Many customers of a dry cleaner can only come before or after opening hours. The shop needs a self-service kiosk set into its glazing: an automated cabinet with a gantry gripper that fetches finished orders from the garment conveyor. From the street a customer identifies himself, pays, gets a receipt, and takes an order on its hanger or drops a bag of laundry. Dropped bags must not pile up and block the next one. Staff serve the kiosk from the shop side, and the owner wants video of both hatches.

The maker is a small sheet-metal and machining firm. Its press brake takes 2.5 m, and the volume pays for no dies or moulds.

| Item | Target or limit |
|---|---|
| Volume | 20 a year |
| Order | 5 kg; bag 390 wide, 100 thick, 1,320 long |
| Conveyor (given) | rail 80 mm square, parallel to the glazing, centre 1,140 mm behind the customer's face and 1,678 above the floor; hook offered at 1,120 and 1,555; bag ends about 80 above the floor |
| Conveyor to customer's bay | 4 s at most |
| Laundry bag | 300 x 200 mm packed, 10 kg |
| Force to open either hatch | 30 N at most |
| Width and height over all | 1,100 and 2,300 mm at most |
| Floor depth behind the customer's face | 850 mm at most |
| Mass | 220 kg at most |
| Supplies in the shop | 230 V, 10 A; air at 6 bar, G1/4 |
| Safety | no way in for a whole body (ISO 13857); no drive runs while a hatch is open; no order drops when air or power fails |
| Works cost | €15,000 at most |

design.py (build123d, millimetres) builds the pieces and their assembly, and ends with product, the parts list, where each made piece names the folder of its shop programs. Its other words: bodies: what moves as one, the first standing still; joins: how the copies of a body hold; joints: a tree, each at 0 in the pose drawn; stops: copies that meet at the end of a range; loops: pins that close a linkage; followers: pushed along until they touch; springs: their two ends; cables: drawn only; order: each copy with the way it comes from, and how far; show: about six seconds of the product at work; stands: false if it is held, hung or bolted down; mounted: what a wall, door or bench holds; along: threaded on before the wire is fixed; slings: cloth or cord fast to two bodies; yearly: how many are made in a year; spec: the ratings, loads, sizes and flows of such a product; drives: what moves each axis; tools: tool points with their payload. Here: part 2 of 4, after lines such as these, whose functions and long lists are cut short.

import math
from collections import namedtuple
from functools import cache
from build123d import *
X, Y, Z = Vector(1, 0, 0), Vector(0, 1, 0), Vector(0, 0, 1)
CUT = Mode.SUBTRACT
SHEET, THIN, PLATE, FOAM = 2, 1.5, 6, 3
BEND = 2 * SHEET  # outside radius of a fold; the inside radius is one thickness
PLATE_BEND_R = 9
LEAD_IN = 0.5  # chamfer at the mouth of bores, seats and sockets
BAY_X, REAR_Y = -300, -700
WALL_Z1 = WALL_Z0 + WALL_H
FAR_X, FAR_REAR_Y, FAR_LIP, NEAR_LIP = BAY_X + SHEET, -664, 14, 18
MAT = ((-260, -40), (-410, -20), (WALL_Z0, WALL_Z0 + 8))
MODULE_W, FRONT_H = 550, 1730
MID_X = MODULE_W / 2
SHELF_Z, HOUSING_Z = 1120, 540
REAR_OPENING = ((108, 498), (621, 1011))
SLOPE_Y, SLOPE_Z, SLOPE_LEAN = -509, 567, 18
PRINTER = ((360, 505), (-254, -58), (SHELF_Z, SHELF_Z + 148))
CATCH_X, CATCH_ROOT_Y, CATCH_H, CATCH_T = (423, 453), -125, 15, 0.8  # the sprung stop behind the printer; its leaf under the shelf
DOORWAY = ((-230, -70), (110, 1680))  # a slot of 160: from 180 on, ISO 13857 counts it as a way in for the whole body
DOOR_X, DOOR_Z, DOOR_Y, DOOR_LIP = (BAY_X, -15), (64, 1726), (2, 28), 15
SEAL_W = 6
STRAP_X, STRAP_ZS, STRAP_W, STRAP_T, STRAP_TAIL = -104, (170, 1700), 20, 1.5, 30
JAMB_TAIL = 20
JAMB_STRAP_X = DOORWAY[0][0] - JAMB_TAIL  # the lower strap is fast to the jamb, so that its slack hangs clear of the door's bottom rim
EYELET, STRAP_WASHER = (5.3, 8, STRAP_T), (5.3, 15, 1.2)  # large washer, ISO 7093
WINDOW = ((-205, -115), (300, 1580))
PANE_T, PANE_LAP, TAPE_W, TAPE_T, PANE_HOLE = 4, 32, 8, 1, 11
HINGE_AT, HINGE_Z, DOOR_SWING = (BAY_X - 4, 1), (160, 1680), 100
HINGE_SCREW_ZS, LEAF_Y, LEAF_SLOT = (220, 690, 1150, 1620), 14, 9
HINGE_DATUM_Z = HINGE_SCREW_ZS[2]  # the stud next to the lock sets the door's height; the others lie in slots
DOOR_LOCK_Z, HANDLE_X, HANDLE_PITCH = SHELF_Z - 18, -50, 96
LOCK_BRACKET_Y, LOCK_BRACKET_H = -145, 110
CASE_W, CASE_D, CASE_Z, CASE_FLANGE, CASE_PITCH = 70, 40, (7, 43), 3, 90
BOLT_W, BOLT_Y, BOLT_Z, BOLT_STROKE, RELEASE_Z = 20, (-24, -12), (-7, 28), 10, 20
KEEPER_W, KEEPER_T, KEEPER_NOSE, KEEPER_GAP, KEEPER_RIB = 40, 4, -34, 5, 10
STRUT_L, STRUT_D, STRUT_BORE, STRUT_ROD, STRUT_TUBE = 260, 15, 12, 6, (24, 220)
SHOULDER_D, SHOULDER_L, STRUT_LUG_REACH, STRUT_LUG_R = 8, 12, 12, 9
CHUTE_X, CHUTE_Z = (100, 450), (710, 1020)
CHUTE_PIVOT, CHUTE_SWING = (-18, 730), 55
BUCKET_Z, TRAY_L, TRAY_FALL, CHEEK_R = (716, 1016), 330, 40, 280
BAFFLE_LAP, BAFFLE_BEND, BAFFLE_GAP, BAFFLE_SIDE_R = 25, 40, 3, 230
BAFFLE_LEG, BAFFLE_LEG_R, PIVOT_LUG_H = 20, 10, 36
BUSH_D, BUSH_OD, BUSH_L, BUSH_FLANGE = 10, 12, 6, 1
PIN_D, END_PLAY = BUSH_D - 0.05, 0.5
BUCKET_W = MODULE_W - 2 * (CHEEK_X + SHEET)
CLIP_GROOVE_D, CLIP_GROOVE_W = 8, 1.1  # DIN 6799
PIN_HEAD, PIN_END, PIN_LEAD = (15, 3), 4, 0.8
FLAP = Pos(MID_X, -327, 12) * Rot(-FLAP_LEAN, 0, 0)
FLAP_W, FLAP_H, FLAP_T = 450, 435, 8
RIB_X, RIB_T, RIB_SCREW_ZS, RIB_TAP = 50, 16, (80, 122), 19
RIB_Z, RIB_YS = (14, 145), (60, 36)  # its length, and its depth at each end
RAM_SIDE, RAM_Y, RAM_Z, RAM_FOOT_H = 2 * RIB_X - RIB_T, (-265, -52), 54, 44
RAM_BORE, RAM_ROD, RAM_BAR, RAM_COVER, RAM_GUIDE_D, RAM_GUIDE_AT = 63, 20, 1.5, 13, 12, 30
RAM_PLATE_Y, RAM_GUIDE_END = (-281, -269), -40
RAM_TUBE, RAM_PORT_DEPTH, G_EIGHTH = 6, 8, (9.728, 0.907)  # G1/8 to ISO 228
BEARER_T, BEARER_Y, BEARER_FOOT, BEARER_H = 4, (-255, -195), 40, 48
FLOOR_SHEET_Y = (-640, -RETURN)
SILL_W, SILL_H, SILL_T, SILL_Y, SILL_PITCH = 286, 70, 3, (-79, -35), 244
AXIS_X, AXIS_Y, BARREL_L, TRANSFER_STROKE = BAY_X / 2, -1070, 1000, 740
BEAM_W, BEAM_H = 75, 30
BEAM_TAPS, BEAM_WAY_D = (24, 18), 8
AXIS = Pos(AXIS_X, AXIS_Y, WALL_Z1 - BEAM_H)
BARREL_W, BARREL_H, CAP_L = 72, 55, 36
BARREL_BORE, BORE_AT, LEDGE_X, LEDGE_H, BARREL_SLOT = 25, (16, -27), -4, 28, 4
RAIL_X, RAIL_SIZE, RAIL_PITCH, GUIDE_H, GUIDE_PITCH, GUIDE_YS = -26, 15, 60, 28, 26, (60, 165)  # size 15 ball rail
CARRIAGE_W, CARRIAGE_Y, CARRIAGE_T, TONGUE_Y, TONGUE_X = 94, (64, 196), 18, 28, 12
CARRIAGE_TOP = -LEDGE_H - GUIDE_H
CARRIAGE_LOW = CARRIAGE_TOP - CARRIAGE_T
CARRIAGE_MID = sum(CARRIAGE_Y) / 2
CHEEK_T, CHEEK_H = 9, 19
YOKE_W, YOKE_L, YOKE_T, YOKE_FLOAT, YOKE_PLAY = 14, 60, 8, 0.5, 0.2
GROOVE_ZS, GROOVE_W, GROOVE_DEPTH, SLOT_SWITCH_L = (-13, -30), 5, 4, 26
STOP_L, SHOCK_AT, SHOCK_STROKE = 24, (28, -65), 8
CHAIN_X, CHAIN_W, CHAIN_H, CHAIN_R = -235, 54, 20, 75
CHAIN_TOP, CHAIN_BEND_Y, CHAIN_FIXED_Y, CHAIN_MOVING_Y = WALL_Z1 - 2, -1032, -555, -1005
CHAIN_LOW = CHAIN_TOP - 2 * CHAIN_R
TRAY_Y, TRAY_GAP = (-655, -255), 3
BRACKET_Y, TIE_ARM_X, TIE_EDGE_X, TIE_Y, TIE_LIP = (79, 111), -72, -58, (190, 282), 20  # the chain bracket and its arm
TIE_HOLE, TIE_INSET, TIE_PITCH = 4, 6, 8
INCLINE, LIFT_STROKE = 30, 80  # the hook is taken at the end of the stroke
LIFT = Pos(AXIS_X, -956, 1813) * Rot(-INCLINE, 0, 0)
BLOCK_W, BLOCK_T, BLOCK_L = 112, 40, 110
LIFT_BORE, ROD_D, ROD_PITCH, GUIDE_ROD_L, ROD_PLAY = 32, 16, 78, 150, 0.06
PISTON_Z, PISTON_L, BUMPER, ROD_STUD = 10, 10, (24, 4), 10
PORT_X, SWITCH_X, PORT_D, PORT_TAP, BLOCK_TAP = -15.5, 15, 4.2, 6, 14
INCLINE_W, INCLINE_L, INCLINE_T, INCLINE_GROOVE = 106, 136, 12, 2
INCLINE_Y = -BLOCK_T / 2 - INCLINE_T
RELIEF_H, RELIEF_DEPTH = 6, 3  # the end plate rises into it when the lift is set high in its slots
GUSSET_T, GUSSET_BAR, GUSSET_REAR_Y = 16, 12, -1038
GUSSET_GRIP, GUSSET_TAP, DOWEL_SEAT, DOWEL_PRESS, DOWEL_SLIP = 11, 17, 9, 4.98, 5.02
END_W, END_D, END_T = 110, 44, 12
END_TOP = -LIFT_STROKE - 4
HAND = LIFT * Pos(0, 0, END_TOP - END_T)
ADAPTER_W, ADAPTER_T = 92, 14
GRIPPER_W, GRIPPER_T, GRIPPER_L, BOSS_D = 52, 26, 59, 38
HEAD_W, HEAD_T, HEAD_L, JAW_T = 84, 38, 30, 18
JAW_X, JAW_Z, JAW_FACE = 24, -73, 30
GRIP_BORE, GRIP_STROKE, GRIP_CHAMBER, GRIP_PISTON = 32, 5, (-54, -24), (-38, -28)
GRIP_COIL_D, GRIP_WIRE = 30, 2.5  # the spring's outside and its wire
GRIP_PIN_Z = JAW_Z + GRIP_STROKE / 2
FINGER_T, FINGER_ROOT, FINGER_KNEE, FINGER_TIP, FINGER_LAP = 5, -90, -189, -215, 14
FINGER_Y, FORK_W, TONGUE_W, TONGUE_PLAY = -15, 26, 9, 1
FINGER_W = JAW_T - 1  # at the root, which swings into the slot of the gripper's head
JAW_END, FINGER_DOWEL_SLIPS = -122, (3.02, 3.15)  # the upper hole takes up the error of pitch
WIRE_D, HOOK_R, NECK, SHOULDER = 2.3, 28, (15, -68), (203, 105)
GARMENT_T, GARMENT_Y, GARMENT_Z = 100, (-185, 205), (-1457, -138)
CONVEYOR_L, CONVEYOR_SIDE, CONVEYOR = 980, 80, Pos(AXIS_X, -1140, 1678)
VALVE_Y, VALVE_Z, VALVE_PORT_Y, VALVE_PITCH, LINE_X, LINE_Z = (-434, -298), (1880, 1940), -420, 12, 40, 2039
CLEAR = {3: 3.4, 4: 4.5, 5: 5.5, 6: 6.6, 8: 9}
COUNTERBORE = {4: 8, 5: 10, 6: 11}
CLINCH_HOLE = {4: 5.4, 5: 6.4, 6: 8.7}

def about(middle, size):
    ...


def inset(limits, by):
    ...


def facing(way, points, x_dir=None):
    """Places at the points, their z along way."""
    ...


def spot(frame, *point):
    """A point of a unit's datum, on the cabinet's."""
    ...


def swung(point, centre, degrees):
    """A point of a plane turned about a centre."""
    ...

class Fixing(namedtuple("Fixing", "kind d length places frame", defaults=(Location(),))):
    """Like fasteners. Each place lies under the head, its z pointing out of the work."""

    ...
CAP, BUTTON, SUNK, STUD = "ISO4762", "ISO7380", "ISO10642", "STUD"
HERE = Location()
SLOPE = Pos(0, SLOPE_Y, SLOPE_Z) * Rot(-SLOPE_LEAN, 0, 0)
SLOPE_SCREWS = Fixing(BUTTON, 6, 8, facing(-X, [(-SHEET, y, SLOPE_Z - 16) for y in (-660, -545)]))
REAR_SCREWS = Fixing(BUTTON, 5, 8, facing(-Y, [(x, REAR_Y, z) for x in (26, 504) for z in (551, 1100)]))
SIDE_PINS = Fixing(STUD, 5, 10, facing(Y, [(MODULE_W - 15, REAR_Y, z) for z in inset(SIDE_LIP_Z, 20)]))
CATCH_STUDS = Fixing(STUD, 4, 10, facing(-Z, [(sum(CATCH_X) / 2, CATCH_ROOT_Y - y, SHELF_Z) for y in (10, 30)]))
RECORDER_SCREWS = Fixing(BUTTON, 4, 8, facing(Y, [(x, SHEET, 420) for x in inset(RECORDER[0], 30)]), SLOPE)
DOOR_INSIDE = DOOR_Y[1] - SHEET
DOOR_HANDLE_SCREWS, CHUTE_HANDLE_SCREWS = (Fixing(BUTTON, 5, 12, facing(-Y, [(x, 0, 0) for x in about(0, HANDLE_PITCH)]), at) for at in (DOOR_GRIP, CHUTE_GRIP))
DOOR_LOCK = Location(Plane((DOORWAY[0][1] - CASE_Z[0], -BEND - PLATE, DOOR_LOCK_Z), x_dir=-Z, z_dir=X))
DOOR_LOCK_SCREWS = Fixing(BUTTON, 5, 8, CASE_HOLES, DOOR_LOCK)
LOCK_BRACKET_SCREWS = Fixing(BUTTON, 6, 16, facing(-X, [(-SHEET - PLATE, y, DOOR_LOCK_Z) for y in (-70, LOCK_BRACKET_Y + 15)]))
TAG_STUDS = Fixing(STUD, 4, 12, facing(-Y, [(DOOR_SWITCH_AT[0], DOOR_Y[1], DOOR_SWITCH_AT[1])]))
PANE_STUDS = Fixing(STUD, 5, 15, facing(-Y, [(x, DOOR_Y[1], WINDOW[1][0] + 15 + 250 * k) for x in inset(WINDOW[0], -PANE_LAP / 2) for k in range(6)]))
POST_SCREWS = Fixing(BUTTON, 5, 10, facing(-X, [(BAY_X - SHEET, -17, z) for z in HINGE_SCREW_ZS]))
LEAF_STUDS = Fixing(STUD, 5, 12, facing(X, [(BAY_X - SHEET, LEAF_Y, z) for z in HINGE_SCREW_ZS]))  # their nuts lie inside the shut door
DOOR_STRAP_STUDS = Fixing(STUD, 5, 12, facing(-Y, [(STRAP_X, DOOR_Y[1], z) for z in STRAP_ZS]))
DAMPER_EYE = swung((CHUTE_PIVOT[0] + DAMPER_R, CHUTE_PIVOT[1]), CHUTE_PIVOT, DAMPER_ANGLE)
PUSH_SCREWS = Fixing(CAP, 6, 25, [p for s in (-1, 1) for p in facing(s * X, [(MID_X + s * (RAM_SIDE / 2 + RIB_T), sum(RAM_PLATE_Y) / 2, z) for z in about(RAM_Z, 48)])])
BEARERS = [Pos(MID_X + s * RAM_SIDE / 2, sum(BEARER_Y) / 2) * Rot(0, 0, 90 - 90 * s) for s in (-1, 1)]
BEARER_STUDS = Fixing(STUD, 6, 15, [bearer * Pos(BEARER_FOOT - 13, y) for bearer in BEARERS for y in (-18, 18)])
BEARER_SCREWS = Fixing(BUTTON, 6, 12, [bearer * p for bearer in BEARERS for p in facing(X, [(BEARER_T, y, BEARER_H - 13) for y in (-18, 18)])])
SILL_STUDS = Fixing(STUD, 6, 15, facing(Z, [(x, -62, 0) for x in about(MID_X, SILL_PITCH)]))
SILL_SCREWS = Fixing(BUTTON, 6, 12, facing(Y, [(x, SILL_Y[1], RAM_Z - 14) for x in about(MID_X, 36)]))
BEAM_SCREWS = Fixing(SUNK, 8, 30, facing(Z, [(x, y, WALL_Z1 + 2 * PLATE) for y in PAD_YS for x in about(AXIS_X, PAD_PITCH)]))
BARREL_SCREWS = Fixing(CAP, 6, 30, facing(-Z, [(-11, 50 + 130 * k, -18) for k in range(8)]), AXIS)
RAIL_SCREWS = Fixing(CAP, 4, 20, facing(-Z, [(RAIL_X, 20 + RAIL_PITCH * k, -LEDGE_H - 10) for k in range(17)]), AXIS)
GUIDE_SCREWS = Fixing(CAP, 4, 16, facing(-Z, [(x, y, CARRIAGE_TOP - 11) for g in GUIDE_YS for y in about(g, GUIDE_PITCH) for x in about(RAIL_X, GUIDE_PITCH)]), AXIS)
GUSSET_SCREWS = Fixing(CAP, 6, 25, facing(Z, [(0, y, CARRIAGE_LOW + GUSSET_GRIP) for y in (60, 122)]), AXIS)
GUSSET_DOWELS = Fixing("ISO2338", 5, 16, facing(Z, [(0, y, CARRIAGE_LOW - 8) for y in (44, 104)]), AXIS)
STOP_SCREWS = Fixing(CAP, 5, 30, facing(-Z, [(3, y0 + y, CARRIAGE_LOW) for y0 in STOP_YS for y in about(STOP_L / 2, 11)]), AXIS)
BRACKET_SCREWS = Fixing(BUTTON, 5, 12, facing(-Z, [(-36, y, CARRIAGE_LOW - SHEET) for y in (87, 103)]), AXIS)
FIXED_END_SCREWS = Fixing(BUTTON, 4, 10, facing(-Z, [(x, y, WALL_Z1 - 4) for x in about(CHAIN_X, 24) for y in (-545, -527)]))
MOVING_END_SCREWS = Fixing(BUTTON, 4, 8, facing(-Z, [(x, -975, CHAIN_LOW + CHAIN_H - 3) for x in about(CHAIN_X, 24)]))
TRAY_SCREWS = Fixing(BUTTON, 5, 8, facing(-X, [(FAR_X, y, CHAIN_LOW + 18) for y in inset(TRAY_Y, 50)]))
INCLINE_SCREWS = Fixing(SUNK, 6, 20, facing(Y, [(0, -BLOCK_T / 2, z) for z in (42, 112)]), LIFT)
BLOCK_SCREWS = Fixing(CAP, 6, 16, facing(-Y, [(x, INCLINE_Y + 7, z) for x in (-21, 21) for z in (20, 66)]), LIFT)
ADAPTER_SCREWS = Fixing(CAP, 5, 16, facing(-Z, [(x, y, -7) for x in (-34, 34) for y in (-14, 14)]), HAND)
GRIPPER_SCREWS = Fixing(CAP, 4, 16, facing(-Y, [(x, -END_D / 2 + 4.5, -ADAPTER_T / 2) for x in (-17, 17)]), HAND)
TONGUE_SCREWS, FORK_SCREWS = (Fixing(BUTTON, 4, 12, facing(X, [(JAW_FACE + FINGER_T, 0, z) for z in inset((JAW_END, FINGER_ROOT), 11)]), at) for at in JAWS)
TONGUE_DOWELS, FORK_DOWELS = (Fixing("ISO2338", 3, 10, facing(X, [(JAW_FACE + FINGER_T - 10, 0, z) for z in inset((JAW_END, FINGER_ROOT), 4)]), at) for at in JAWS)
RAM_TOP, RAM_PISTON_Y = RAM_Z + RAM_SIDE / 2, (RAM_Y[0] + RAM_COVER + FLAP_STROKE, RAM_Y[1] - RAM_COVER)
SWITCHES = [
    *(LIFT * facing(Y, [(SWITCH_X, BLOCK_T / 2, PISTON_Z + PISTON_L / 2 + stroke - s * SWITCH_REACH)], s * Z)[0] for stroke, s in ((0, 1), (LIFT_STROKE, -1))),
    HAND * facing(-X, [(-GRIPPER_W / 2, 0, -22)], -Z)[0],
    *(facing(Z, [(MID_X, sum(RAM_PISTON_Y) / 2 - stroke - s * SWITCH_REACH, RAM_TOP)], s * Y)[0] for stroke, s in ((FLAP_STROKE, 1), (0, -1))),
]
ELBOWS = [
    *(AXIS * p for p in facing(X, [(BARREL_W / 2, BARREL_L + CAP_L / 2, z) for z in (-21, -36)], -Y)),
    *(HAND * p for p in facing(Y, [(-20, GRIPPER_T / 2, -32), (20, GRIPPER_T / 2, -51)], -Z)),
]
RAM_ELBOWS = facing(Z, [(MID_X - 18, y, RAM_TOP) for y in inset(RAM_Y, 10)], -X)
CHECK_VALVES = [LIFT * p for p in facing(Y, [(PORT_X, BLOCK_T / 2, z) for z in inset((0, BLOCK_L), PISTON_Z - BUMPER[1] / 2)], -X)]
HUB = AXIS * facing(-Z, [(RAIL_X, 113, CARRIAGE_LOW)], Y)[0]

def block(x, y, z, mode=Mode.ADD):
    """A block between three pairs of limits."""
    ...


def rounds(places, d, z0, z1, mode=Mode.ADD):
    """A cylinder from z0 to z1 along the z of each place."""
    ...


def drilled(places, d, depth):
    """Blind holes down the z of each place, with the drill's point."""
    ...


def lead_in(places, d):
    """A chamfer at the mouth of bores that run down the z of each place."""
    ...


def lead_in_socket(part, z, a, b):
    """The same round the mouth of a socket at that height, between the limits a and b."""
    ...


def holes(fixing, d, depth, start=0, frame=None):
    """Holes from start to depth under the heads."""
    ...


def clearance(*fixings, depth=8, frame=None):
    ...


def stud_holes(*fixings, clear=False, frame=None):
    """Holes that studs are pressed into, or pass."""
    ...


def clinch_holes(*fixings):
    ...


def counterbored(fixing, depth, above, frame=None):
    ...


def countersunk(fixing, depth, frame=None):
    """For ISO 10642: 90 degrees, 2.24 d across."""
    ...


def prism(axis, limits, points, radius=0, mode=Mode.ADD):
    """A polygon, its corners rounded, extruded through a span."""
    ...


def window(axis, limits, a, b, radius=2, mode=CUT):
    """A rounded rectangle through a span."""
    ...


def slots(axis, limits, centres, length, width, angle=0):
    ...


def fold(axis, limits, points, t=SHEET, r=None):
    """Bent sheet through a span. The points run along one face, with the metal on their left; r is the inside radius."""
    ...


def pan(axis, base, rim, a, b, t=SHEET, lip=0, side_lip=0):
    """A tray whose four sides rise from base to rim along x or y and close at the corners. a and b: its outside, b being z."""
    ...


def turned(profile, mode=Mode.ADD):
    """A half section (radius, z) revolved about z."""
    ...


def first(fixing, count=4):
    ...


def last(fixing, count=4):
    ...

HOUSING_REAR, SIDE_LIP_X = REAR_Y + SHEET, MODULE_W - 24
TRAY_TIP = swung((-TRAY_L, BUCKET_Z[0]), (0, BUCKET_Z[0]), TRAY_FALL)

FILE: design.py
def make_chute_slope():
    under = SHELF_Z - SHEET
    top_y = SLOPE_Y + (under - SLOPE_Z) * math.tan(math.radians(SLOPE_LEAN))
    with BuildPart() as slope:
        fold("x", (BEND, MODULE_W - SHEET), [(top_y + 25, under), (top_y, under), (SLOPE_Y, SLOPE_Z), (HOUSING_REAR + BEND, SLOPE_Z)])
        fold("x", (BEND, SIDE_LIP_X - 2), [(REAR_Y + 20, SLOPE_Z), (HOUSING_REAR, SLOPE_Z), (HOUSING_REAR, HOUSING_Z)])
        fold("y", (HOUSING_REAR + BEND, SLOPE_Y - 6), [(20, SLOPE_Z), (0, SLOPE_Z), (0, HOUSING_Z)])
        for notch, z in (((0, 80), 480), ((MODULE_W - 10, MODULE_W), 540)):  # cable way and corner relief
            with Locations(SLOPE):
                block(notch, (-20, 60), (z, 620), CUT)
        clinch_holes(SLOPE_SCREWS, REAR_SCREWS)
        clearance(RECORDER_SCREWS, frame=HERE)
    return slope.part


def baffle_line():
    """In y and z, from the top of the opening round the bucket's path to where the open tray meets it."""
    on_tray = swung((BAFFLE_LAP - TRAY_L, BUCKET_Z[0] + SHEET), (0, BUCKET_Z[0]), TRAY_FALL)
    knee = (CHUTE_PIVOT[0] - (CHUTE_Z[1] - CHUTE_PIVOT[1]) * math.tan(math.radians(BAFFLE_BEND / 2)), CHUTE_Z[1])
    return [(-SHEET, CHUTE_Z[1]), knee, swung(knee, CHUTE_PIVOT, BAFFLE_BEND), swung(on_tray, CHUTE_PIVOT, -CHUTE_SWING)]


BAFFLE_X = inset(CHUTE_X, -BAFFLE_GAP)


def make_chute_baffle():
    """A hood over the bucket. It stops the tray, so that throat and leads are out of reach whenever the door is down."""
    with BuildPart() as baffle:
        fold("x", BAFFLE_X, baffle_line()[::-1])
        block(about(MID_X, KEEPER_W + 2), (-SHEET - CASE_D - 12, 0), (CHUTE_Z[1], CHUTE_Z[1] + SHEET), CUT)  # for the lock's bolt and stop
    return baffle.part


def make_baffle_side():
    """Carries the baffle, and laps over the cheek. Its leg runs down the panel to the pivot lug, and takes a lean on the open door there."""
    line, foot = baffle_line(), CHUTE_PIVOT[1] + PIVOT_LUG_H / 2
    with BuildPart() as side:
        with BuildSketch(Plane.YZ) as outline:
            Polygon(*line, (CHUTE_PIVOT[0], CHUTE_PIVOT[1] + 60), (-SHEET, CHUTE_PIVOT[1] + 60), align=None)
            with Locations(CHUTE_PIVOT):
                Circle(BAFFLE_SIDE_R, mode=CUT)
            with Locations((-SHEET, foot)):
                Rectangle(BAFFLE_LEG, CHUTE_Z[1] - foot, align=(Align.MAX, Align.MIN))
            fillet(outline.vertices().sort_by_distance((-SHEET - BAFFLE_LEG, CHUTE_PIVOT[1] + BAFFLE_SIDE_R))[0], BAFFLE_LEG_R)
        extrude(amount=SHEET, dir=X)
    return side.part


def make_printer_stop():
    """A leaf under the shelf. A thumb presses its tab down, and the printer is drawn back for a new roll."""
    tab, under = PRINTER[1][0] - 0.5, SHELF_Z - SHEET
    with BuildPart() as stop:
        fold("x", CATCH_X, [(CATCH_ROOT_Y, under), (tab, under), (tab, SHELF_Z + CATCH_H)], CATCH_T, 4 * CATCH_T)
        fillet(stop.edges().filter_by(Axis.Y).group_by(Axis.Z)[-1], 3)
        stud_holes(CATCH_STUDS, clear=True)
    return stop.part


def make_rear_panel():
    sheet = (REAR_Y, HOUSING_REAR)
    with BuildPart() as panel:
        window("y", sheet, (1, MODULE_W - BEND), (HOUSING_Z, SHELF_Z - 1), 2, Mode.ADD)
        window("y", sheet, *REAR_OPENING)
        clearance(REAR_SCREWS)
        stud_holes(SIDE_PINS)
    return panel.part


def make_chute_door():
    with BuildPart() as door:
        fold("x", about(MID_X, BUCKET_W), [TRAY_TIP, (0, BUCKET_Z[0]), (0, BUCKET_Z[1])])
        clearance(CHUTE_HANDLE_SCREWS, depth=12, frame=HERE)
    return door.part


def make_chute_cheek():
    corner = (0, BUCKET_Z[0])
    with BuildPart() as cheek:
        with BuildSketch(Plane.YZ):
            Polygon(corner, (0, BUCKET_Z[1]), (-TRAY_L, BUCKET_Z[1]), (-TRAY_L, TRAY_TIP[1]), TRAY_TIP, align=None)
            with Locations(CHUTE_PIVOT):
                Circle(CHEEK_R, mode=Mode.INTERSECT)
            with Locations(CHUTE_PIVOT):
                Circle(PIN_D / 2 + 0.125, mode=CUT)
            with Locations(DAMPER_EYE):
                Circle(CLINCH_HOLE[6] / 2, mode=CUT)
        extrude(amount=SHEET, dir=X)
    return cheek.part


# ---------------------------------------------------------------- customer door


def make_customer_door():
    with BuildPart() as door:
        pan("y", DOOR_Y[1], DOOR_Y[0], DOOR_X, DOOR_Z, side_lip=DOOR_LIP)
        window("y", (DOOR_Y[1] - SHEET, DOOR_Y[1]), *WINDOW, 15)
        clearance(DOOR_HANDLE_SCREWS, depth=12, frame=HERE)
        stud_holes(LEAF_STUDS, clear=True)
        slots("x", (DOOR_X[0], DOOR_X[0] + SHEET), [(LEAF_Y, z) for z in HINGE_SCREW_ZS if z != HINGE_DATUM_Z], LEAF_SLOT, CLEAR[LEAF_STUDS.d], 90)
        stud_holes(DOOR_STRAP_STUDS, PANE_STUDS, TAG_STUDS)
    return door.part


PANE = [inset(side, -PANE_LAP) for side in WINDOW]
PANE_Y = (DOOR_INSIDE - TAPE_T - PANE_T, DOOR_INSIDE - TAPE_T)


def make_glazing_tape():
    """Foam, so that the pane can grow with the heat."""
    tape = (PANE_Y[1], DOOR_INSIDE)
    with BuildPart() as frame:
        window("y", tape, *(inset(side, -1 - TAPE_W) for side in WINDOW), 15, Mode.ADD)
        window("y", tape, *(inset(side, -1) for side in WINDOW), 15)
    return frame.part


def make_door_pane():
    """The door's studs pass it with room to grow."""
    with BuildPart() as pane:
        window("y", PANE_Y, *PANE, 15, Mode.ADD)
        rounds(PANE_STUDS.places, PANE_HOLE, 0, 10, CUT)
    return pane.part


def make_window_frame():
    """Nutted down on spacers, it takes a push on the pane."""
    sheet = (PANE_Y[0] - SHEET, PANE_Y[0])
    with BuildPart() as frame:
        window("y", sheet, *PANE, 15, Mode.ADD)
        window("y", sheet, *WINDOW, 15)
        stud_holes(PANE_STUDS, clear=True)
    return frame.part


def make_door_seal():
    """Along three sides, the hinge closing the fourth. Its pile only brushes the door's rim, so that the closer can latch the door."""
    hinge, latch, pile = DOOR_X[0] + BEND, DOOR_X[1] - BEND - 1, (0, DOOR_Y[0])
    with BuildPart() as seal:
        block((hinge, latch), pile, DOOR_Z)
        block((hinge, latch - SEAL_W), pile, inset(DOOR_Z, SEAL_W), CUT)
    return seal.part


def check_strap(panel_x, panel_tail):
    """Folded into the shut door, about z = 0. It is taut when the door has swung its range."""
    eyes = [(panel_x, STRAP_T / 2), (STRAP_X, DOOR_Y[1] - SHEET - STRAP_T / 2)]
    length, r = math.dist(eyes[0], swung(eyes[1], HINGE_AT, DOOR_SWING)), (eyes[1][1] - eyes[0][1]) / 2
    turn = Pos(round((panel_x + STRAP_X - length + math.pi * r) / 2), eyes[0][1] + r)
    with BuildPart() as strap:
        rounds([turn], 2 * r + STRAP_T, *about(0, STRAP_W))
        rounds([turn], 2 * r - STRAP_T, *about(0, STRAP_W), CUT)
        block((turn.position.X, STRAP_X), about(turn.position.Y, 2 * r + STRAP_T), about(0, STRAP_W), CUT)
        for (x, y), tail in zip(eyes, (panel_tail, STRAP_TAIL)):
            block((turn.position.X, x + tail), about(y, STRAP_T), about(0, STRAP_W))
            rounds(facing(Y, [(x, y, 0)]), EYELET[1], -STRAP_T, STRAP_T, CUT)
    return strap.part


def make_door_strap():
    return check_strap(STRAP_X, STRAP_TAIL)


def make_lower_door_strap():
    return check_strap(JAMB_STRAP_X, JAMB_TAIL)


def hinge_leaf(moving):
    """About the hinge's pin. The leaves take every other knuckle; the fixed one carries the pin."""
    pitch = (HINGE_Z[1] - HINGE_Z[0]) / 19
    knuckles = [inset((HINGE_Z[0] + k * pitch, HINGE_Z[0] + (k + 1) * pitch), 0.25 * moving) for k in range(moving, 19, 2)]
    way = 1 if moving else -1
    with BuildPart() as leaf:
        block((2, 4), (way * 4.5, 20 if moving else -29), HINGE_Z)
        for span in knuckles:
            rounds([HERE], 8, *span)
            block((2, 4), (0, way * 5), span)
        rounds([HERE], 4.1 if moving else 4, *HINGE_Z, CUT if moving else Mode.ADD)
        if moving:
            stud_holes(LEAF_STUDS, frame=Pos(*HINGE_AT))
        else:
            clearance(POST_SCREWS, frame=Pos(*HINGE_AT))
    return leaf.part


def make_hinge_post_leaf():
    return hinge_leaf(0)


def make_hinge_door_leaf():
    return hinge_leaf(1)


def make_handle():
    """On the door's outer face, y toward the customer."""
    with BuildPart() as handle:
        with BuildLine() as bow:
            FilletPolyline(*((x, y) for x, ys in zip(about(0, HANDLE_PITCH), ((0, 36), (36, 0))) for y in ys), radius=14)
        with BuildSketch(Plane.XZ):
            with Locations((-HANDLE_PITCH / 2, 0)):
                Circle(6)
        sweep(path=bow.line)
        rounds(facing(Y, [(x, 0, 0) for x in about(0, HANDLE_PITCH)]), 5, 0, 14, CUT)
    return handle.part


# ---------------------------------------------------------------- locks, closer and damper

RELEASE = facing(-Y, [(0, BOLT_Y[0], RELEASE_Z)])


def make_lock_case():
    """Its ledge stops the keeper and holds the keeper's contact: the sprung bolt also stands out while the door is open."""
    with BuildPart() as case:
        block(about(0, CASE_W), (-CASE_D, 0), CASE_Z)
        window("y", (-CASE_FLANGE, 0), about(0, CASE_PITCH + 20), CASE_Z, 4, Mode.ADD)
        block(about(0, KEEPER_W), (-CASE_D, KEEPER_NOSE), (1 - KEEPER_T, CASE_Z[0]))
        block(about(0, BOLT_W + 0.2), inset(BOLT_Y, -0.1), (CASE_Z[0], BOLT_Z[1] + BOLT_STROKE), CUT)
        slots("y", (-CASE_D, BOLT_Y[0]), [(0, RELEASE_Z + BOLT_STROKE / 2)], BOLT_STROKE + 6, 6, 90)
        holes(DOOR_LOCK_SCREWS, CLEAR[5], CASE_FLANGE)
    return case.part


def make_lock_bolt():
    """Sprung out and bevelled, so that the door latches as it shuts. The solenoid draws it back, and so does its knob, from inside."""
    (back, front), (tip, tail), stem = BOLT_Y, BOLT_Z, CASE_D + BOLT_Y[0] + 1
    with BuildPart() as bolt:
        prism("x", about(0, BOLT_W), [(back, tip), (back + 1, tip), (front, tip + front - back - 1), (front, tail), (back, tail)])
        rounds(RELEASE, 5.96, 0, stem)
        rounds(RELEASE, 20, stem, stem + 10)
    return bolt.part


def keeper(door, length):
    """Welded on edge to the inside of its door, which lies so far before the lock's seat. Its rib takes a pull on the handle."""
    plate = (-KEEPER_T, 0)
    with BuildPart() as tongue:
        block(about(0, KEEPER_W), (KEEPER_NOSE, door), plate)
        block(about(0, length), (door - KEEPER_RIB, door), plate)
        fillet(tongue.edges().filter_by(Axis.Z).group_by(Axis.Y)[0], 4)
        window("z", plate, about(0, BOLT_W + 6), (BOLT_Y[0] - 1, BOLT_Y[1] + 2), 1)
    return tongue.part


def make_door_keeper():
    return keeper(DOOR_INSIDE - DOOR_LOCK.position.Y, 2 * HANDLE_PITCH)


def make_chute_keeper():
    return keeper(0, BUCKET_W)


def make_lock_bracket():
    """Screwed through the wall into the shelf, which takes the moment of a pull on the locked door."""
    with BuildPart() as bracket:
        fold("z", about(DOOR_LOCK_Z, LOCK_BRACKET_H), [(-SHEET, LOCK_BRACKET_Y), (-SHEET, -BEND), (DOORWAY[0][1], -BEND)], PLATE, PLATE_BEND_R)
        clearance(LOCK_BRACKET_SCREWS)
        holes(DOOR_LOCK_SCREWS, 5, CASE_FLANGE + PLATE, frame=HERE)
    return bracket.part


def make_strut_lug():
    """About its thread, y away from the edge that it is welded by."""
    with BuildPart() as lug:
        block(about(0, 4 * STRUT_LUG_R), (-STRUT_LUG_REACH, STRUT_LUG_R), (-PLATE, 0))
        fillet(lug.edges().filter_by(Axis.Z).group_by(Axis.Y)[-1], 12)
        rounds([HERE], 6, -PLATE, 0, CUT)
    return lug.part


STRUT_AXIS = facing(X, [(0, 0, SHOULDER_L / 2)])


def strut_eye(x):
    rounds([Pos(x, 0)], 2 * SHOULDER_D, *inset((0, SHOULDER_L), 0.2))
    rounds([Pos(x, 0)], SHOULDER_D + 0.06, 0, SHOULDER_L, CUT)


def make_strut_tube():
    with BuildPart() as tube:
        rounds(STRUT_AXIS, STRUT_ROD + 2, SHOULDER_D - 2, STRUT_TUBE[0])
        rounds(STRUT_AXIS, STRUT_D, *STRUT_TUBE)
        rounds(STRUT_AXIS, STRUT_BORE, STRUT_TUBE[0] + 4, STRUT_TUBE[1] - 30, CUT)
        rounds(STRUT_AXIS, STRUT_ROD + 0.06, STRUT_TUBE[1] - 30, STRUT_TUBE[1], CUT)
        strut_eye(0)
    return tube.part


def make_strut_rod():
    with BuildPart() as rod:
        rounds(STRUT_AXIS, STRUT_BORE - 0.1, STRUT_TUBE[0] + 14, STRUT_TUBE[0] + 26)
        rounds(STRUT_AXIS, STRUT_ROD, STRUT_TUBE[0] + 14, STRUT_L - SHOULDER_D + 2)
        strut_eye(STRUT_L)
    return rod.part


def make_shoulder_screw():
    with BuildPart() as screw:
        turned([(0, -PLATE), (2.5, -PLATE), (3, 0.5 - PLATE), (3, 0), (SHOULDER_D / 2, 0), (SHOULDER_D / 2, SHOULDER_L), (6.5, SHOULDER_L), (6.5, SHOULDER_L + 5), (0, SHOULDER_L + 5)])
        with BuildSketch(Plane.XY.offset(SHOULDER_L + 5)):
            RegularPolygon(2, 6, major_radius=False)
        extrude(amount=-3, mode=CUT)
    return screw.part


def make_safety_mat():
    with BuildPart() as mat:
        window("z", MAT[2], *MAT[:2], 6, Mode.ADD)
        chamfer(mat.edges().group_by(Axis.Z)[-1], 4)
    return mat.part


# ---------------------------------------------------------------- lower flap


def make_floor_sheet():
    anchors = [(x, y) for x in inset((0, MODULE_W), 10) for y in (*inset(FLOOR_SHEET_Y, 12), sum(FLOOR_SHEET_Y) / 2)]
    with BuildPart() as sheet:
        window("z", (0, SHEET), (0, MODULE_W), FLOOR_SHEET_Y, 2, Mode.ADD)
        rounds([Pos(*at) for at in anchors], 8, 0, SHEET, CUT)
        stud_holes(BEARER_STUDS, SILL_STUDS)
    return sheet.part


def make_sill_bracket():
    """Takes the thrust of the flap's cylinder. It stands clear of the kick frame, so that the kiosk can be levelled on its feet."""
    with BuildPart() as bracket:
        fold("x", about(MID_X, SILL_W), [(SILL_Y[0], SHEET), (SILL_Y[1], SHEET), (SILL_Y[1], SILL_H)], SILL_T)
        fillet(bracket.edges().filter_by(Axis.Z).group_by(Axis.Y)[0], 8)
        stud_holes(SILL_STUDS, clear=True)
        clearance(SILL_SCREWS)
    return bracket.part


def make_bearer():
    """One on each side carries the nose of the flap's cylinder."""
    with BuildPart() as bearer:
        fold("y", about(0, BEARER_Y[1] - BEARER_Y[0]), [(0, BEARER_H), (0, SHEET), (BEARER_FOOT, SHEET)], BEARER_T)
        fillet([*bearer.edges().filter_by(Axis.X).group_by(Axis.Z)[-1], *bearer.edges().filter_by(Axis.Z).group_by(Axis.X)[-1]], 5)
        stud_holes(BEARER_STUDS, clear=True, frame=BEARERS[1])
        clearance(BEARER_SCREWS, frame=BEARERS[1])
    return bearer.part


def make_flap():
    with BuildPart() as flap:
        block(about(0, FLAP_W), (0, FLAP_T), (0, FLAP_H))
        fillet(flap.edges().filter_by(Axis.Y).group_by(Axis.Z)[-1], 25)
        fillet(flap.edges().filter_by(Axis.Y).group_by(Axis.Z)[0], 5)
        slots("y", (0, FLAP_T), [(x, z) for x in (-RIB_X, RIB_X) for z in RIB_SCREW_ZS], 34, CLEAR[8], 90)
    return flap.part


RIBS = [FLAP * Pos(x, 0) for x in (-RIB_X, RIB_X)]


def make_flap_rib():
    """Screwed to each side of the cylinder's end plate; it gives the flap its lean."""
    with BuildPart() as rib:
        prism("x", about(0, RIB_T), [(FLAP_T, RIB_Z[0]), *zip(RIB_YS, RIB_Z), (FLAP_T, RIB_Z[1])])
        fillet(rib.edges().filter_by(Axis.X).filter_by_position(Axis.Y, FLAP_T + 1, 99), 8)
        clearance(last(PUSH_SCREWS, 2), depth=RIB_T, frame=RIBS[1])
        rounds(facing(Y, [(0, FLAP_T, z) for z in RIB_SCREW_ZS]), 8, 0, RIB_TAP, CUT)
    return rib.part


def make_slot_washer():
    return ring(8.4, 24, 2)


CHUTE_PIN_GRIP = BUSH_L + BUSH_FLANGE + END_PLAY + SHEET + END_PLAY


def make_chute_pin():
    head, height, r, root = PIN_HEAD[0] / 2, PIN_HEAD[1], PIN_D / 2, CLIP_GROOVE_D / 2
    groove, end = (-CHUTE_PIN_GRIP, -CHUTE_PIN_GRIP - CLIP_GROOVE_W), -CHUTE_PIN_GRIP - PIN_END
    with BuildPart() as pin:
        turned([(0, height), (head - 0.5, height), (head, height - 0.5), (head, 0), (r, 0), (r, groove[0]), (root, groove[0]), (root, groove[1]), (r, groove[1]),
                (r, end + PIN_LEAD), (r - PIN_LEAD, end), (0, end)])
    return pin.part


def make_flanged_bush():
    with BuildPart() as bush:
        rounds([HERE], 18, 0, BUSH_FLANGE)
        rounds([HERE], BUSH_OD, -BUSH_L, 0)
        rounds([HERE], BUSH_D, -BUSH_L, BUSH_FLANGE, CUT)
    return bush.part


RAM_AXIS = facing(Y, [(MID_X, 0, RAM_Z)])
RAM_GUIDES = facing(Y, [(MID_X + s * RAM_GUIDE_AT, 0, RAM_Z + s * RAM_GUIDE_AT) for s in (-1, 1)])

def make_flap_cylinder():
    side, low, foot = about(MID_X, RAM_SIDE), RAM_Z - RAM_SIDE / 2, SILL_Y[1] - SILL_T
    with BuildPart() as cylinder:
        window("y", RAM_Y, side, (low, RAM_TOP), 5, Mode.ADD)
        window("y", (RAM_Y[1], foot), side, (low, low + RAM_FOOT_H), 5, Mode.ADD)
        for x in side:
            for z in (-30, -6, 12, 30):
                block(about(x, 6), RAM_Y, about(RAM_Z + z, 5), CUT)
        rounds(RAM_AXIS, RAM_BORE, *inset(RAM_Y, RAM_COVER), CUT)
        rounds(RAM_AXIS, RAM_ROD + ROD_PLAY, RAM_Y[0], RAM_Y[0] + RAM_COVER, CUT)
        rounds(RAM_GUIDES, RAM_GUIDE_D + ROD_PLAY, RAM_Y[0], foot, CUT)
        holes(BEARER_SCREWS, 6, BEARER_T + 10)
        holes(SILL_SCREWS, 6, SILL_T + 12)
        rounds(RAM_ELBOWS, G_EIGHTH[0], 0, -RAM_PORT_DEPTH, CUT)
        rounds(SWITCHES[3:], 3, 0, -6, CUT)
    return cylinder.part


def make_flap_piston():
    """With its rod, its two guide rods and their end plate. It runs level, so the gap under the flap stays as it is set."""
    with BuildPart() as piston:
        window("y", RAM_PLATE_Y, about(MID_X, RAM_SIDE), about(RAM_Z, RAM_SIDE), 5, Mode.ADD)
        rounds(RAM_AXIS, RAM_ROD, RAM_PLATE_Y[1], RAM_PISTON_Y[0])
        rounds(RAM_AXIS, RAM_BORE - 0.1, *RAM_PISTON_Y)
        rounds(RAM_GUIDES, RAM_GUIDE_D, RAM_PLATE_Y[1], RAM_GUIDE_END)
        holes(PUSH_SCREWS, 6, RIB_T + 12)
    return piston.part


# ---------------------------------------------------------------- transfer axis

# Three leads; the two tubes of each valve: lift, gripper, transfer, flap; the exhaust; the air supply
LINE_YS = [VALVE_PORT_Y + VALVE_PITCH * k for k in (-4, -3, -2, *range(10))]
BEAM_WAYS = facing(X, [(-BEAM_W / 2, y - AXIS_Y, LINE_Z - WALL_Z1 + BEAM_H) for y in LINE_YS[2:7]])


def make_beam():
    with BuildPart() as beam:
        block(about(0, BEAM_W), (0, BARREL_L), (0, BEAM_H))
        holes(BEAM_SCREWS, 8, 2 * PLATE + BEAM_TAPS[0], frame=AXIS)
        holes(BARREL_SCREWS, 6, 18 + BEAM_TAPS[1])
        rounds(BEAM_WAYS, BEAM_WAY_D, 0, BEAM_W, CUT)  # for tubes and leads
    return beam.part


BORE_AXIS = facing(Y, [(BORE_AT[0], 0, BORE_AT[1])])


def make_barrel():
    length, side = (0, BARREL_L), BARREL_W / 2
    with BuildPart() as barrel:
        prism("y", length, [(-side, 0), (-side, -LEDGE_H), (LEDGE_X, -LEDGE_H), (LEDGE_X, -BARREL_H), (side, -BARREL_H), (side, 0)], 1)
        rounds(BORE_AXIS, BARREL_BORE, *length, CUT)
        block(about(BORE_AT[0], 6), length, (-BARREL_H, BORE_AT[1]), CUT)  # its sealing band and dust strip are left undrawn
        rounds(facing(Y, [(-22, 0, -7)]), 7, *length, CUT)  # air to the rear cap
        for z in GROOVE_ZS:
            block((side - GROOVE_DEPTH, side), length, about(z, GROOVE_W), CUT)
        centres, seat = [tuple(p.position)[:2] for p in BARREL_SCREWS.places], BARREL_SCREWS.places[0].position.Z
        slots("z", (seat, 0), centres, CLEAR[6] + BARREL_SLOT, CLEAR[6], 90)
        slots("z", (-LEDGE_H, seat), centres, COUNTERBORE[6] + BARREL_SLOT, COUNTERBORE[6], 90)
        holes(RAIL_SCREWS, 4, 23)
        holes(STOP_SCREWS, 5, 34)
        with Locations(HERE, Pos(0, BARREL_L) * Rot(0, 0, 180)):
            add(end_cap())
    return barrel.part


def end_cap():
    """The front cap; the rear one is the same, turned about."""
    with BuildPart() as cap:
        block(about(0, BARREL_W), (BARREL_L, BARREL_L + CAP_L), (-BARREL_H, 0))
        chamfer(cap.edges(), 1)
        for s in (-1, 1):
            rounds(facing(s * X, [(s * BARREL_W / 2, BARREL_L + CAP_L / 2, z) for z in (-21, -36)]), 5, 0, -8, CUT)
            rounds([Pos(s * 29, BARREL_L + CAP_L - 8)], 9, 0, -6, CUT)
        rounds(facing(Y, [(x, BARREL_L + CAP_L, -26) for x in (0, -17)]), 7, 0, -4, CUT)
    return cap.part


def make_transfer_piston():
    body = about(CARRIAGE_MID, BARREL_L - TRANSFER_STROKE)
    with BuildPart() as piston:
        rounds(BORE_AXIS, BARREL_BORE - 0.1, *body)
        block(about(BORE_AT[0], 5.8), about(CARRIAGE_MID, YOKE_L - 10), (CARRIAGE_TOP, BORE_AT[1]))
        window("z", (CARRIAGE_TOP - YOKE_T, CARRIAGE_TOP), about(BORE_AT[0], YOKE_W), about(CARRIAGE_MID, YOKE_L), 4, Mode.ADD)
    return piston.part


def make_ball_rail():
    length = inset((0, BARREL_L), 8)
    with BuildPart() as rail:
        block(about(RAIL_X, RAIL_SIZE), length, (-LEDGE_H - RAIL_SIZE, -LEDGE_H))
        for x in about(RAIL_X, RAIL_SIZE):
            block(about(x, 4), length, about(-LEDGE_H - 9, 4), CUT)
        counterbored(RAIL_SCREWS, 10, 6)
    return rail.part


def make_guide_block():
    """About the middle of its mounting face."""
    length = about(0, 61)
    with BuildPart() as guide:
        block(about(0, 34), length, (0, GUIDE_H - 4.3))
        block(about(0, RAIL_SIZE + 0.1), length, (GUIDE_H - RAIL_SIZE - 0.05, GUIDE_H), CUT)
        for x in about(0, RAIL_SIZE):
            block(about(x, 3.9), length, about(GUIDE_H - 9, 3.9))
        rounds([Pos(x, y) for x in about(0, GUIDE_PITCH) for y in about(0, GUIDE_PITCH)], 4, 0, 7, CUT)
    return guide.part


def carriage_outline():
    side = CARRIAGE_W / 2
    with BuildSketch() as outline:
        Polygon((-side, TONGUE_Y), (TONGUE_X, TONGUE_Y), (TONGUE_X, CARRIAGE_Y[0]), (side, CARRIAGE_Y[0]), (side, CARRIAGE_Y[1]), (-side, CARRIAGE_Y[1]), align=None)
        inner = outline.vertices().sort_by_distance((TONGUE_X, CARRIAGE_Y[0]))[0]
        fillet(inner, 8)
        fillet(outline.vertices().filter_by(lambda v: v.Y < TONGUE_Y + 1 or abs(v.X) > side - 1), 2)
    return outline.sketch


# The yoke drives the carriage by the ends of this pocket and floats in it sideways and in height, so that the rail alone guides
YOKE_POCKET, YOKE_DEPTH = (about(BORE_AT[0], YOKE_W + 2 * YOKE_FLOAT), about(CARRIAGE_MID, YOKE_L + YOKE_PLAY), 4), YOKE_T + YOKE_FLOAT
DOWEL_MOUTHS = [p * Pos(0, 0, GUSSET_DOWELS.length / 2) for p in GUSSET_DOWELS.places]
HUB_H, HUB_TAP = 14, 9
HUB_SCREWS = Fixing(CAP, 3, 20, [HUB * Pos(x, 0, HUB_H) for x in (6, 24)])


def make_carriage():
    with BuildPart() as carriage:
        extrude(Plane.XY.offset(CARRIAGE_LOW) * carriage_outline(), CARRIAGE_T + CHEEK_H, dir=Z)
        block((-CARRIAGE_W, CARRIAGE_W / 2 - CHEEK_T), (0, BARREL_L), (CARRIAGE_TOP, 0), CUT)
        window("z", (CARRIAGE_TOP - YOKE_DEPTH, CARRIAGE_TOP), *YOKE_POCKET)
        lead_in_socket(carriage, CARRIAGE_TOP, *YOKE_POCKET[:2])
        counterbored(GUIDE_SCREWS, 11, 7)
        counterbored(GUSSET_SCREWS, GUSSET_GRIP, CARRIAGE_T - GUSSET_GRIP)
        rounds(GUSSET_DOWELS.places, DOWEL_SLIP, 0, 8 + CARRIAGE_T, CUT)
        lead_in([p * Rot(180, 0, 0) for p in DOWEL_MOUTHS], DOWEL_SLIP)
        holes(BRACKET_SCREWS, 5, SHEET + CARRIAGE_T)
        holes(HUB_SCREWS, 3, HUB_H + HUB_TAP, frame=AXIS)
    return carriage.part


def make_stop_block():
    with BuildPart() as stop:
        window("z", (CARRIAGE_LOW, -BARREL_H), (LEDGE_X, BARREL_W / 2 + 2), (0, STOP_L), 1, Mode.ADD)
        clearance(first(STOP_SCREWS, 2), depth=20)
        rounds(facing(Y, [(SHOCK_AT[0], 0, SHOCK_AT[1])]), 10, 0, STOP_L, CUT)
    return stop.part


SHOCK_L = CARRIAGE_Y[0] - 4


def make_shock_absorber():
    """The nose, which is the hard stop, lies at z = 0."""
    with BuildPart() as shock:
        rounds([HERE], 10, -SHOCK_L, 0)
        rounds([HERE], 4.06, -30, 0, CUT)
        rounds([HERE], 7.06, -34, -30 + SHOCK_STROKE, CUT)
    return shock.part


def make_shock_plunger():
    with BuildPart() as plunger:
        rounds([HERE], 4, -30, 0)
        rounds([HERE], 7, -34, -30)
    return plunger.part


def chain_section(width, wall):
    """The chain's loop, or the room in it."""
    with BuildPart() as loop:
        fold("x", about(CHAIN_X, width), [(CHAIN_FIXED_Y, CHAIN_TOP - wall), (CHAIN_BEND_Y - CHAIN_R + wall - 0.01, CHAIN_TOP - wall),
                                          (CHAIN_BEND_Y - CHAIN_R + wall - 0.01, CHAIN_LOW + wall), (CHAIN_MOVING_Y, CHAIN_LOW + wall)],
             CHAIN_H - 2 * wall, CHAIN_R - CHAIN_H + wall - 0.01)
    return loop.part


def make_cable_chain():
    """A closed chain, its links and end brackets drawn as one"""
    with BuildPart() as chain:
        add(chain_section(CHAIN_W, 0))
        add(chain_section(CHAIN_W - 8, 3), mode=CUT)
        block(about(CHAIN_X, CHAIN_W), (CHAIN_FIXED_Y - 10, -518), (WALL_Z1 - 4, WALL_Z1))
        block(about(CHAIN_X, CHAIN_W), (CHAIN_MOVING_Y - 10, -965), (CHAIN_LOW + CHAIN_H - 3, CHAIN_LOW + CHAIN_H))
        clearance(FIXED_END_SCREWS, MOVING_END_SCREWS)
    return chain.part


def make_chain_bracket():
    """The tubes run under its arm and are tied to its lip, so that they hang down only inboard of the chain tray."""
    low, web, outer = CHAIN_LOW + CHAIN_H - AXIS.position.Z, -CARRIAGE_W / 2 - 4, CHAIN_X - AXIS_X - CHAIN_W / 2
    with BuildPart() as bracket:
        fold("y", BRACKET_Y, [(outer, low), (web + SHEET, low), (web + SHEET, CARRIAGE_LOW - SHEET), (-27, CARRIAGE_LOW - SHEET)])
        block((outer, TIE_ARM_X), (BRACKET_Y[1], TIE_Y[0]), (low, low + SHEET))
        fold("y", TIE_Y, [(outer, low), (TIE_EDGE_X, low), (TIE_EDGE_X, low + TIE_LIP)])
        with Locations(*facing(X, [(TIE_EDGE_X, y, low + TIE_LIP - TIE_INSET) for y in range(TIE_Y[0] + TIE_INSET, TIE_Y[1], TIE_PITCH)])):
            Hole(TIE_HOLE / 2, SHEET)
        clearance(BRACKET_SCREWS)
        holes(MOVING_END_SCREWS, CLINCH_HOLE[4], 8, frame=AXIS)
    return bracket.part


def make_chain_tray():
    wall, floor = FAR_X + SHEET, CHAIN_LOW - TRAY_GAP - THIN
    with BuildPart() as tray:
        fold("y", TRAY_Y, [(wall, CHAIN_LOW + 30), (wall, floor), (CHAIN_X + 10, floor)], THIN)
        clinch_holes(TRAY_SCREWS)
    return tray.part


# ---------------------------------------------------------------- lift


def gusset_corners():
    """Tip, nose, rear and front corner in the lift's y and z."""
    top, seat = AXIS.position.Z + CARRIAGE_LOW, INCLINE_Y + INCLINE_GROOVE
    rear = tuple(spot(LIFT.inverse(), AXIS_X, GUSSET_REAR_Y, top))[1:]
    front = (seat, rear[1] + (seat - rear[0]) * math.tan(math.radians(INCLINE)))
    return (seat, 0), (seat - 15, 0), rear, front


def gusset_window():
    """The window leaves a bar along each side, and a deeper one under the carriage for the screws."""
    tip, nose, rear, front = (Vector(*c) for c in gusset_corners())
    sides = [(nose, rear, GUSSET_BAR), (rear, front, 2 * GUSSET_BAR), (front, tip, GUSSET_BAR + INCLINE_GROOVE)]
    lines = [Axis(a + (b - a).normalized().cross(Z) * bar, b - a) for a, b, bar in sides]
    return [tuple(a.intersect(b))[:2] for a, b in zip(lines, lines[1:] + lines[:1])]


DOWEL_SEATS = [LIFT.inverse() * AXIS * p for p in DOWEL_MOUTHS]


def make_gusset():
    side = about(0, GUSSET_T)
    with BuildPart() as gusset:
        prism("x", side, gusset_corners(), 1)
        prism("x", side, gusset_window(), 5.5, CUT)
        holes(GUSSET_SCREWS, 6, GUSSET_GRIP + GUSSET_TAP, frame=LIFT)
        drilled(DOWEL_SEATS, DOWEL_PRESS, DOWEL_SEAT)
        lead_in(DOWEL_SEATS, DOWEL_PRESS)
        holes(INCLINE_SCREWS, 6, INCLINE_T + GUSSET_BAR + 7)
    return gusset.part


SLOT_TRAVEL = 16


def make_incline_plate():
    face, centres = -BLOCK_T / 2, [(p.position.X, p.position.Z) for p in BLOCK_SCREWS.places]
    with BuildPart() as plate:
        window("y", (INCLINE_Y, face), about(0, INCLINE_W), (0, INCLINE_L), 2, Mode.ADD)
        block(about(0, GUSSET_T + 0.1), (INCLINE_Y, INCLINE_Y + INCLINE_GROOVE), (0, INCLINE_L), CUT)
        block(about(0, INCLINE_W), (face - RELIEF_DEPTH, face), (0, RELIEF_H), CUT)
        slots("y", (INCLINE_Y, face), centres, SLOT_TRAVEL + CLEAR[6], CLEAR[6], 90)
        slots("y", (INCLINE_Y, BLOCK_SCREWS.places[0].position.Y), centres, SLOT_TRAVEL + COUNTERBORE[6], COUNTERBORE[6], 90)
        countersunk(INCLINE_SCREWS, INCLINE_T)
    return plate.part


GUIDE_BORES = [Pos(x, 0) for x in about(0, ROD_PITCH)]
SIDE_GROOVE = (8, 12, 3)  # from, to, depth


def make_lift_block():  # the seals, wipers and bushes of this bought cylinder are left undrawn
    chamber, ports = (PISTON_Z, PISTON_Z + PISTON_L + LIFT_STROKE), [LIFT.inverse() * p for p in CHECK_VALVES]
    with BuildPart() as body:
        window("z", (0, BLOCK_L), about(0, BLOCK_W), about(0, BLOCK_T), 1, Mode.ADD)
        for x in about(0, BLOCK_W):
            block(about(x, 2 * SIDE_GROOVE[2]), SIDE_GROOVE[:2], (0, BLOCK_L), CUT)
        rounds([HERE], LIFT_BORE, *inset(chamber, -BUMPER[1]), CUT)
        for z, way in zip(chamber, (-1, 1)):
            rounds([HERE], BUMPER[0], z, z + way * BUMPER[1])
        rounds([HERE], ROD_D + ROD_PLAY, 0, PISTON_Z, CUT)
        rounds(GUIDE_BORES, ROD_D + ROD_PLAY, 0, BLOCK_L, CUT)
        holes(BLOCK_SCREWS, 6, 5 + BLOCK_TAP)
        rounds(ports, 5, 0, -PORT_TAP, CUT)
        drilled(ports, PORT_D, BLOCK_T / 2)
        rounds([LIFT.inverse() * p for p in SWITCHES[:2]], 3, 0, -PORT_TAP, CUT)
    return body.part


def make_lift_piston():
    """With its rod."""
    with BuildPart() as piston:
        rounds([HERE], LIFT_BORE - 0.1, PISTON_Z, PISTON_Z + PISTON_L)
        rounds([HERE], ROD_D, END_TOP, PISTON_Z)
        rounds([HERE], ROD_STUD, END_TOP - END_T + 1, END_TOP)
    return piston.part


def make_guide_rod():
    with BuildPart() as rod:
        rounds([HERE], ROD_D, END_TOP, END_TOP + GUIDE_ROD_L)
        rounds([HERE], ROD_STUD, END_TOP - END_T + 1, END_TOP)
        chamfer(rod.edges().group_by(Axis.Z)[-1], LEAD_IN)
    return rod.part


def make_end_plate():
    with BuildPart() as plate:
        window("z", (0, END_T), about(0, END_W), about(0, END_D), 3, Mode.ADD)
        holes(ADAPTER_SCREWS, 5, 7 + END_T)
        rounds([HERE, *GUIDE_BORES], ROD_STUD, 0, END_T, CUT)
    return plate.part


# ---------------------------------------------------------------- hand

GRIPPER_POCKET = (about(0, GRIPPER_W + 0.2), about(0, GRIPPER_T + 0.1), 3.5)


def make_gripper_adapter():
    with BuildPart() as adapter:
        window("z", (-ADAPTER_T, 0), about(0, ADAPTER_W), about(0, END_D), 3, Mode.ADD)
        window("z", (-ADAPTER_T, 0), *GRIPPER_POCKET)
        lead_in_socket(adapter, -ADAPTER_T, *GRIPPER_POCKET[:2])
        counterbored(ADAPTER_SCREWS, 7, 7)
        counterbored(GRIPPER_SCREWS, 6, 5)
    return adapter.part


JAW_PINS = facing(Y, [(x, 0, JAW_Z) for x in (JAW_X, -JAW_X)])


def make_gripper_body():
    head = (-GRIPPER_L - HEAD_L, -GRIPPER_L)
    with BuildPart() as body:
        window("z", (-GRIPPER_L, 0), about(0, GRIPPER_W), about(0, GRIPPER_T), 4, Mode.ADD)
        rounds([HERE], BOSS_D, -GRIPPER_L, -ADAPTER_T - 3)
        window("y", about(0, HEAD_T), about(0, HEAD_W), head, 2, Mode.ADD)
        block(about(0, HEAD_W), about(0, JAW_T + 0.2), (head[0], head[1] - 5), CUT)
        rounds(JAW_PINS, 5, *about(0, HEAD_T))
        for y in about(0, HEAD_T):
            rounds(JAW_PINS, 6, *about(y, 3), CUT)
        rounds([HERE], GRIP_BORE, *GRIP_CHAMBER, CUT)
        rounds([HERE], 10.06, head[1] - 5, GRIP_CHAMBER[0], CUT)
        holes(GRIPPER_SCREWS, 4, 19)
        rounds([HAND.inverse() * p for p in ELBOWS[2:4]], 5, 0, -6, CUT)
        rounds([HAND.inverse() * SWITCHES[2]], 3, 0, -6, CUT)
        rounds(facing(X, [(GRIPPER_W / 2, 0, z) for z in (-21, -49)]), 6, 0, -4, CUT)
    return body.part


def make_gripper_piston():
    with BuildPart() as piston:
        rounds([HERE], GRIP_BORE - 0.1, *GRIP_PISTON)
        rounds([HERE], 14, GRIP_CHAMBER[0] + GRIP_STROKE, GRIP_CHAMBER[1])
        rounds([HERE], 10, -GRIPPER_L - 4, GRIP_PISTON[0])
        block(about(0, 9), about(0, 4), (GRIP_PIN_Z - 5, -GRIPPER_L))
        rounds(facing(Y, [(0, 0, GRIP_PIN_Z)]), 5, *about(0, JAW_T - 1))
    return piston.part


def make_gripper_spring():
    with BuildPart() as spring:
        rounds([HERE], GRIP_COIL_D, GRIP_CHAMBER[0], GRIP_PISTON[0])
        rounds([HERE], GRIP_COIL_D - 2 * GRIP_WIRE, GRIP_CHAMBER[0], GRIP_PISTON[0], CUT)
    return spring.part


def make_gripper_jaw():
    """A bell crank: the piston's pin works in the slot of its inner arm."""
    with BuildPart() as jaw:
        rounds(JAW_PINS[:1], 14, *about(0, JAW_T))
        block((JAW_FACE - 12, JAW_FACE), about(0, JAW_T), (JAW_END, JAW_Z))
        block((-5, JAW_X), (2.2, 8.2), about(GRIP_PIN_Z - 0.5, 10))
        block((-5, 4), (2.2, 8.2), about(GRIP_PIN_Z, 5.06), CUT)
        rounds(JAW_PINS[:1], 5.04, *about(0, JAW_T), CUT)
        holes(TONGUE_SCREWS, 4, FINGER_T + 12)
        rounds(TONGUE_DOWELS.places, TONGUE_DOWELS.d, 0, TONGUE_DOWELS.length, CUT)
    return jaw.part


FINGER_DOWEL_MOUTHS = [p * Pos(0, 0, TONGUE_DOWELS.length - FINGER_T) * Rot(180, 0, 0) for p in TONGUE_DOWELS.places]


def finger(side, width, gap=0):
    """A bent strip that steps sideways under the conveyor's rail and ends in a level seat for the hook."""
    outer, middle = JAW_FACE + FINGER_T, side * FINGER_Y
    root, tip = about(0, FINGER_W), about(middle, width)
    with BuildPart() as strip:
        fold("y", tip, [(-FINGER_LAP, FINGER_TIP), (outer + FINGER_TIP - FINGER_KNEE, FINGER_TIP), (outer, FINGER_KNEE), (outer, FINGER_KNEE + 20)], FINGER_T)
        prism("x", (JAW_FACE, outer), [(root[0], FINGER_ROOT), (root[0], JAW_END), (tip[0], FINGER_KNEE + 20), (tip[1], FINGER_KNEE + 20), (root[1], JAW_END), (root[1], FINGER_ROOT)])
        if gap:
            block((-FINGER_LAP, outer), about(middle, gap), (FINGER_TIP, FINGER_KNEE + 12), CUT)
        clearance(TONGUE_SCREWS)
        for mouth, d in zip(FINGER_DOWEL_MOUTHS, FINGER_DOWEL_SLIPS):
            rounds([mouth], d, 0, -FINGER_T, CUT)
            lead_in([mouth], d)
    return strip.part


def make_tongue_finger():
    return finger(1, TONGUE_W)


def make_fork_finger():
    return finger(-1, FORK_W, TONGUE_W + 2 * TONGUE_PLAY)


@cache
def make_hanger():
    """About the middle of its hook."""
    tips = [Vector(0, NECK[0] + s * SHOULDER[0], NECK[1] - SHOULDER[1]) for s in (-1, 1)]
    neck, stem = Vector(0, *NECK), Vector(0, *swung((HOOK_R, 0), (0, 0), -10))
    with BuildPart() as hanger:
        with BuildSketch(Plane(stem, z_dir=X.cross(stem))):
            Circle(WIRE_D / 2)
        revolve(axis=Axis.X, revolution_arc=195)
        for a, b in ((stem, neck), (neck, tips[0]), (neck, tips[1]), tips):
            rounds(facing(b - a, [a]), WIRE_D - 0.1, 0, (b - a).length)
        with Locations(stem, neck, *tips):
            Sphere(WIRE_D / 2 + 0.3)
    return hanger.part


def make_garment():
    with BuildPart() as garment:
        block(about(0, GARMENT_T), GARMENT_Y, (GARMENT_Z[0], GARMENT_Z[1] - GARMENT_T / 2))
        rounds(facing(Y, [(0, 0, GARMENT_Z[1] - GARMENT_T / 2)]), GARMENT_T, *GARMENT_Y)
        add(make_hanger(), mode=CUT)
    return garment.part


def make_conveyor_rail():
    with BuildPart() as rail:
        Box(CONVEYOR_L, CONVEYOR_SIDE, CONVEYOR_SIDE)
    return rail.part
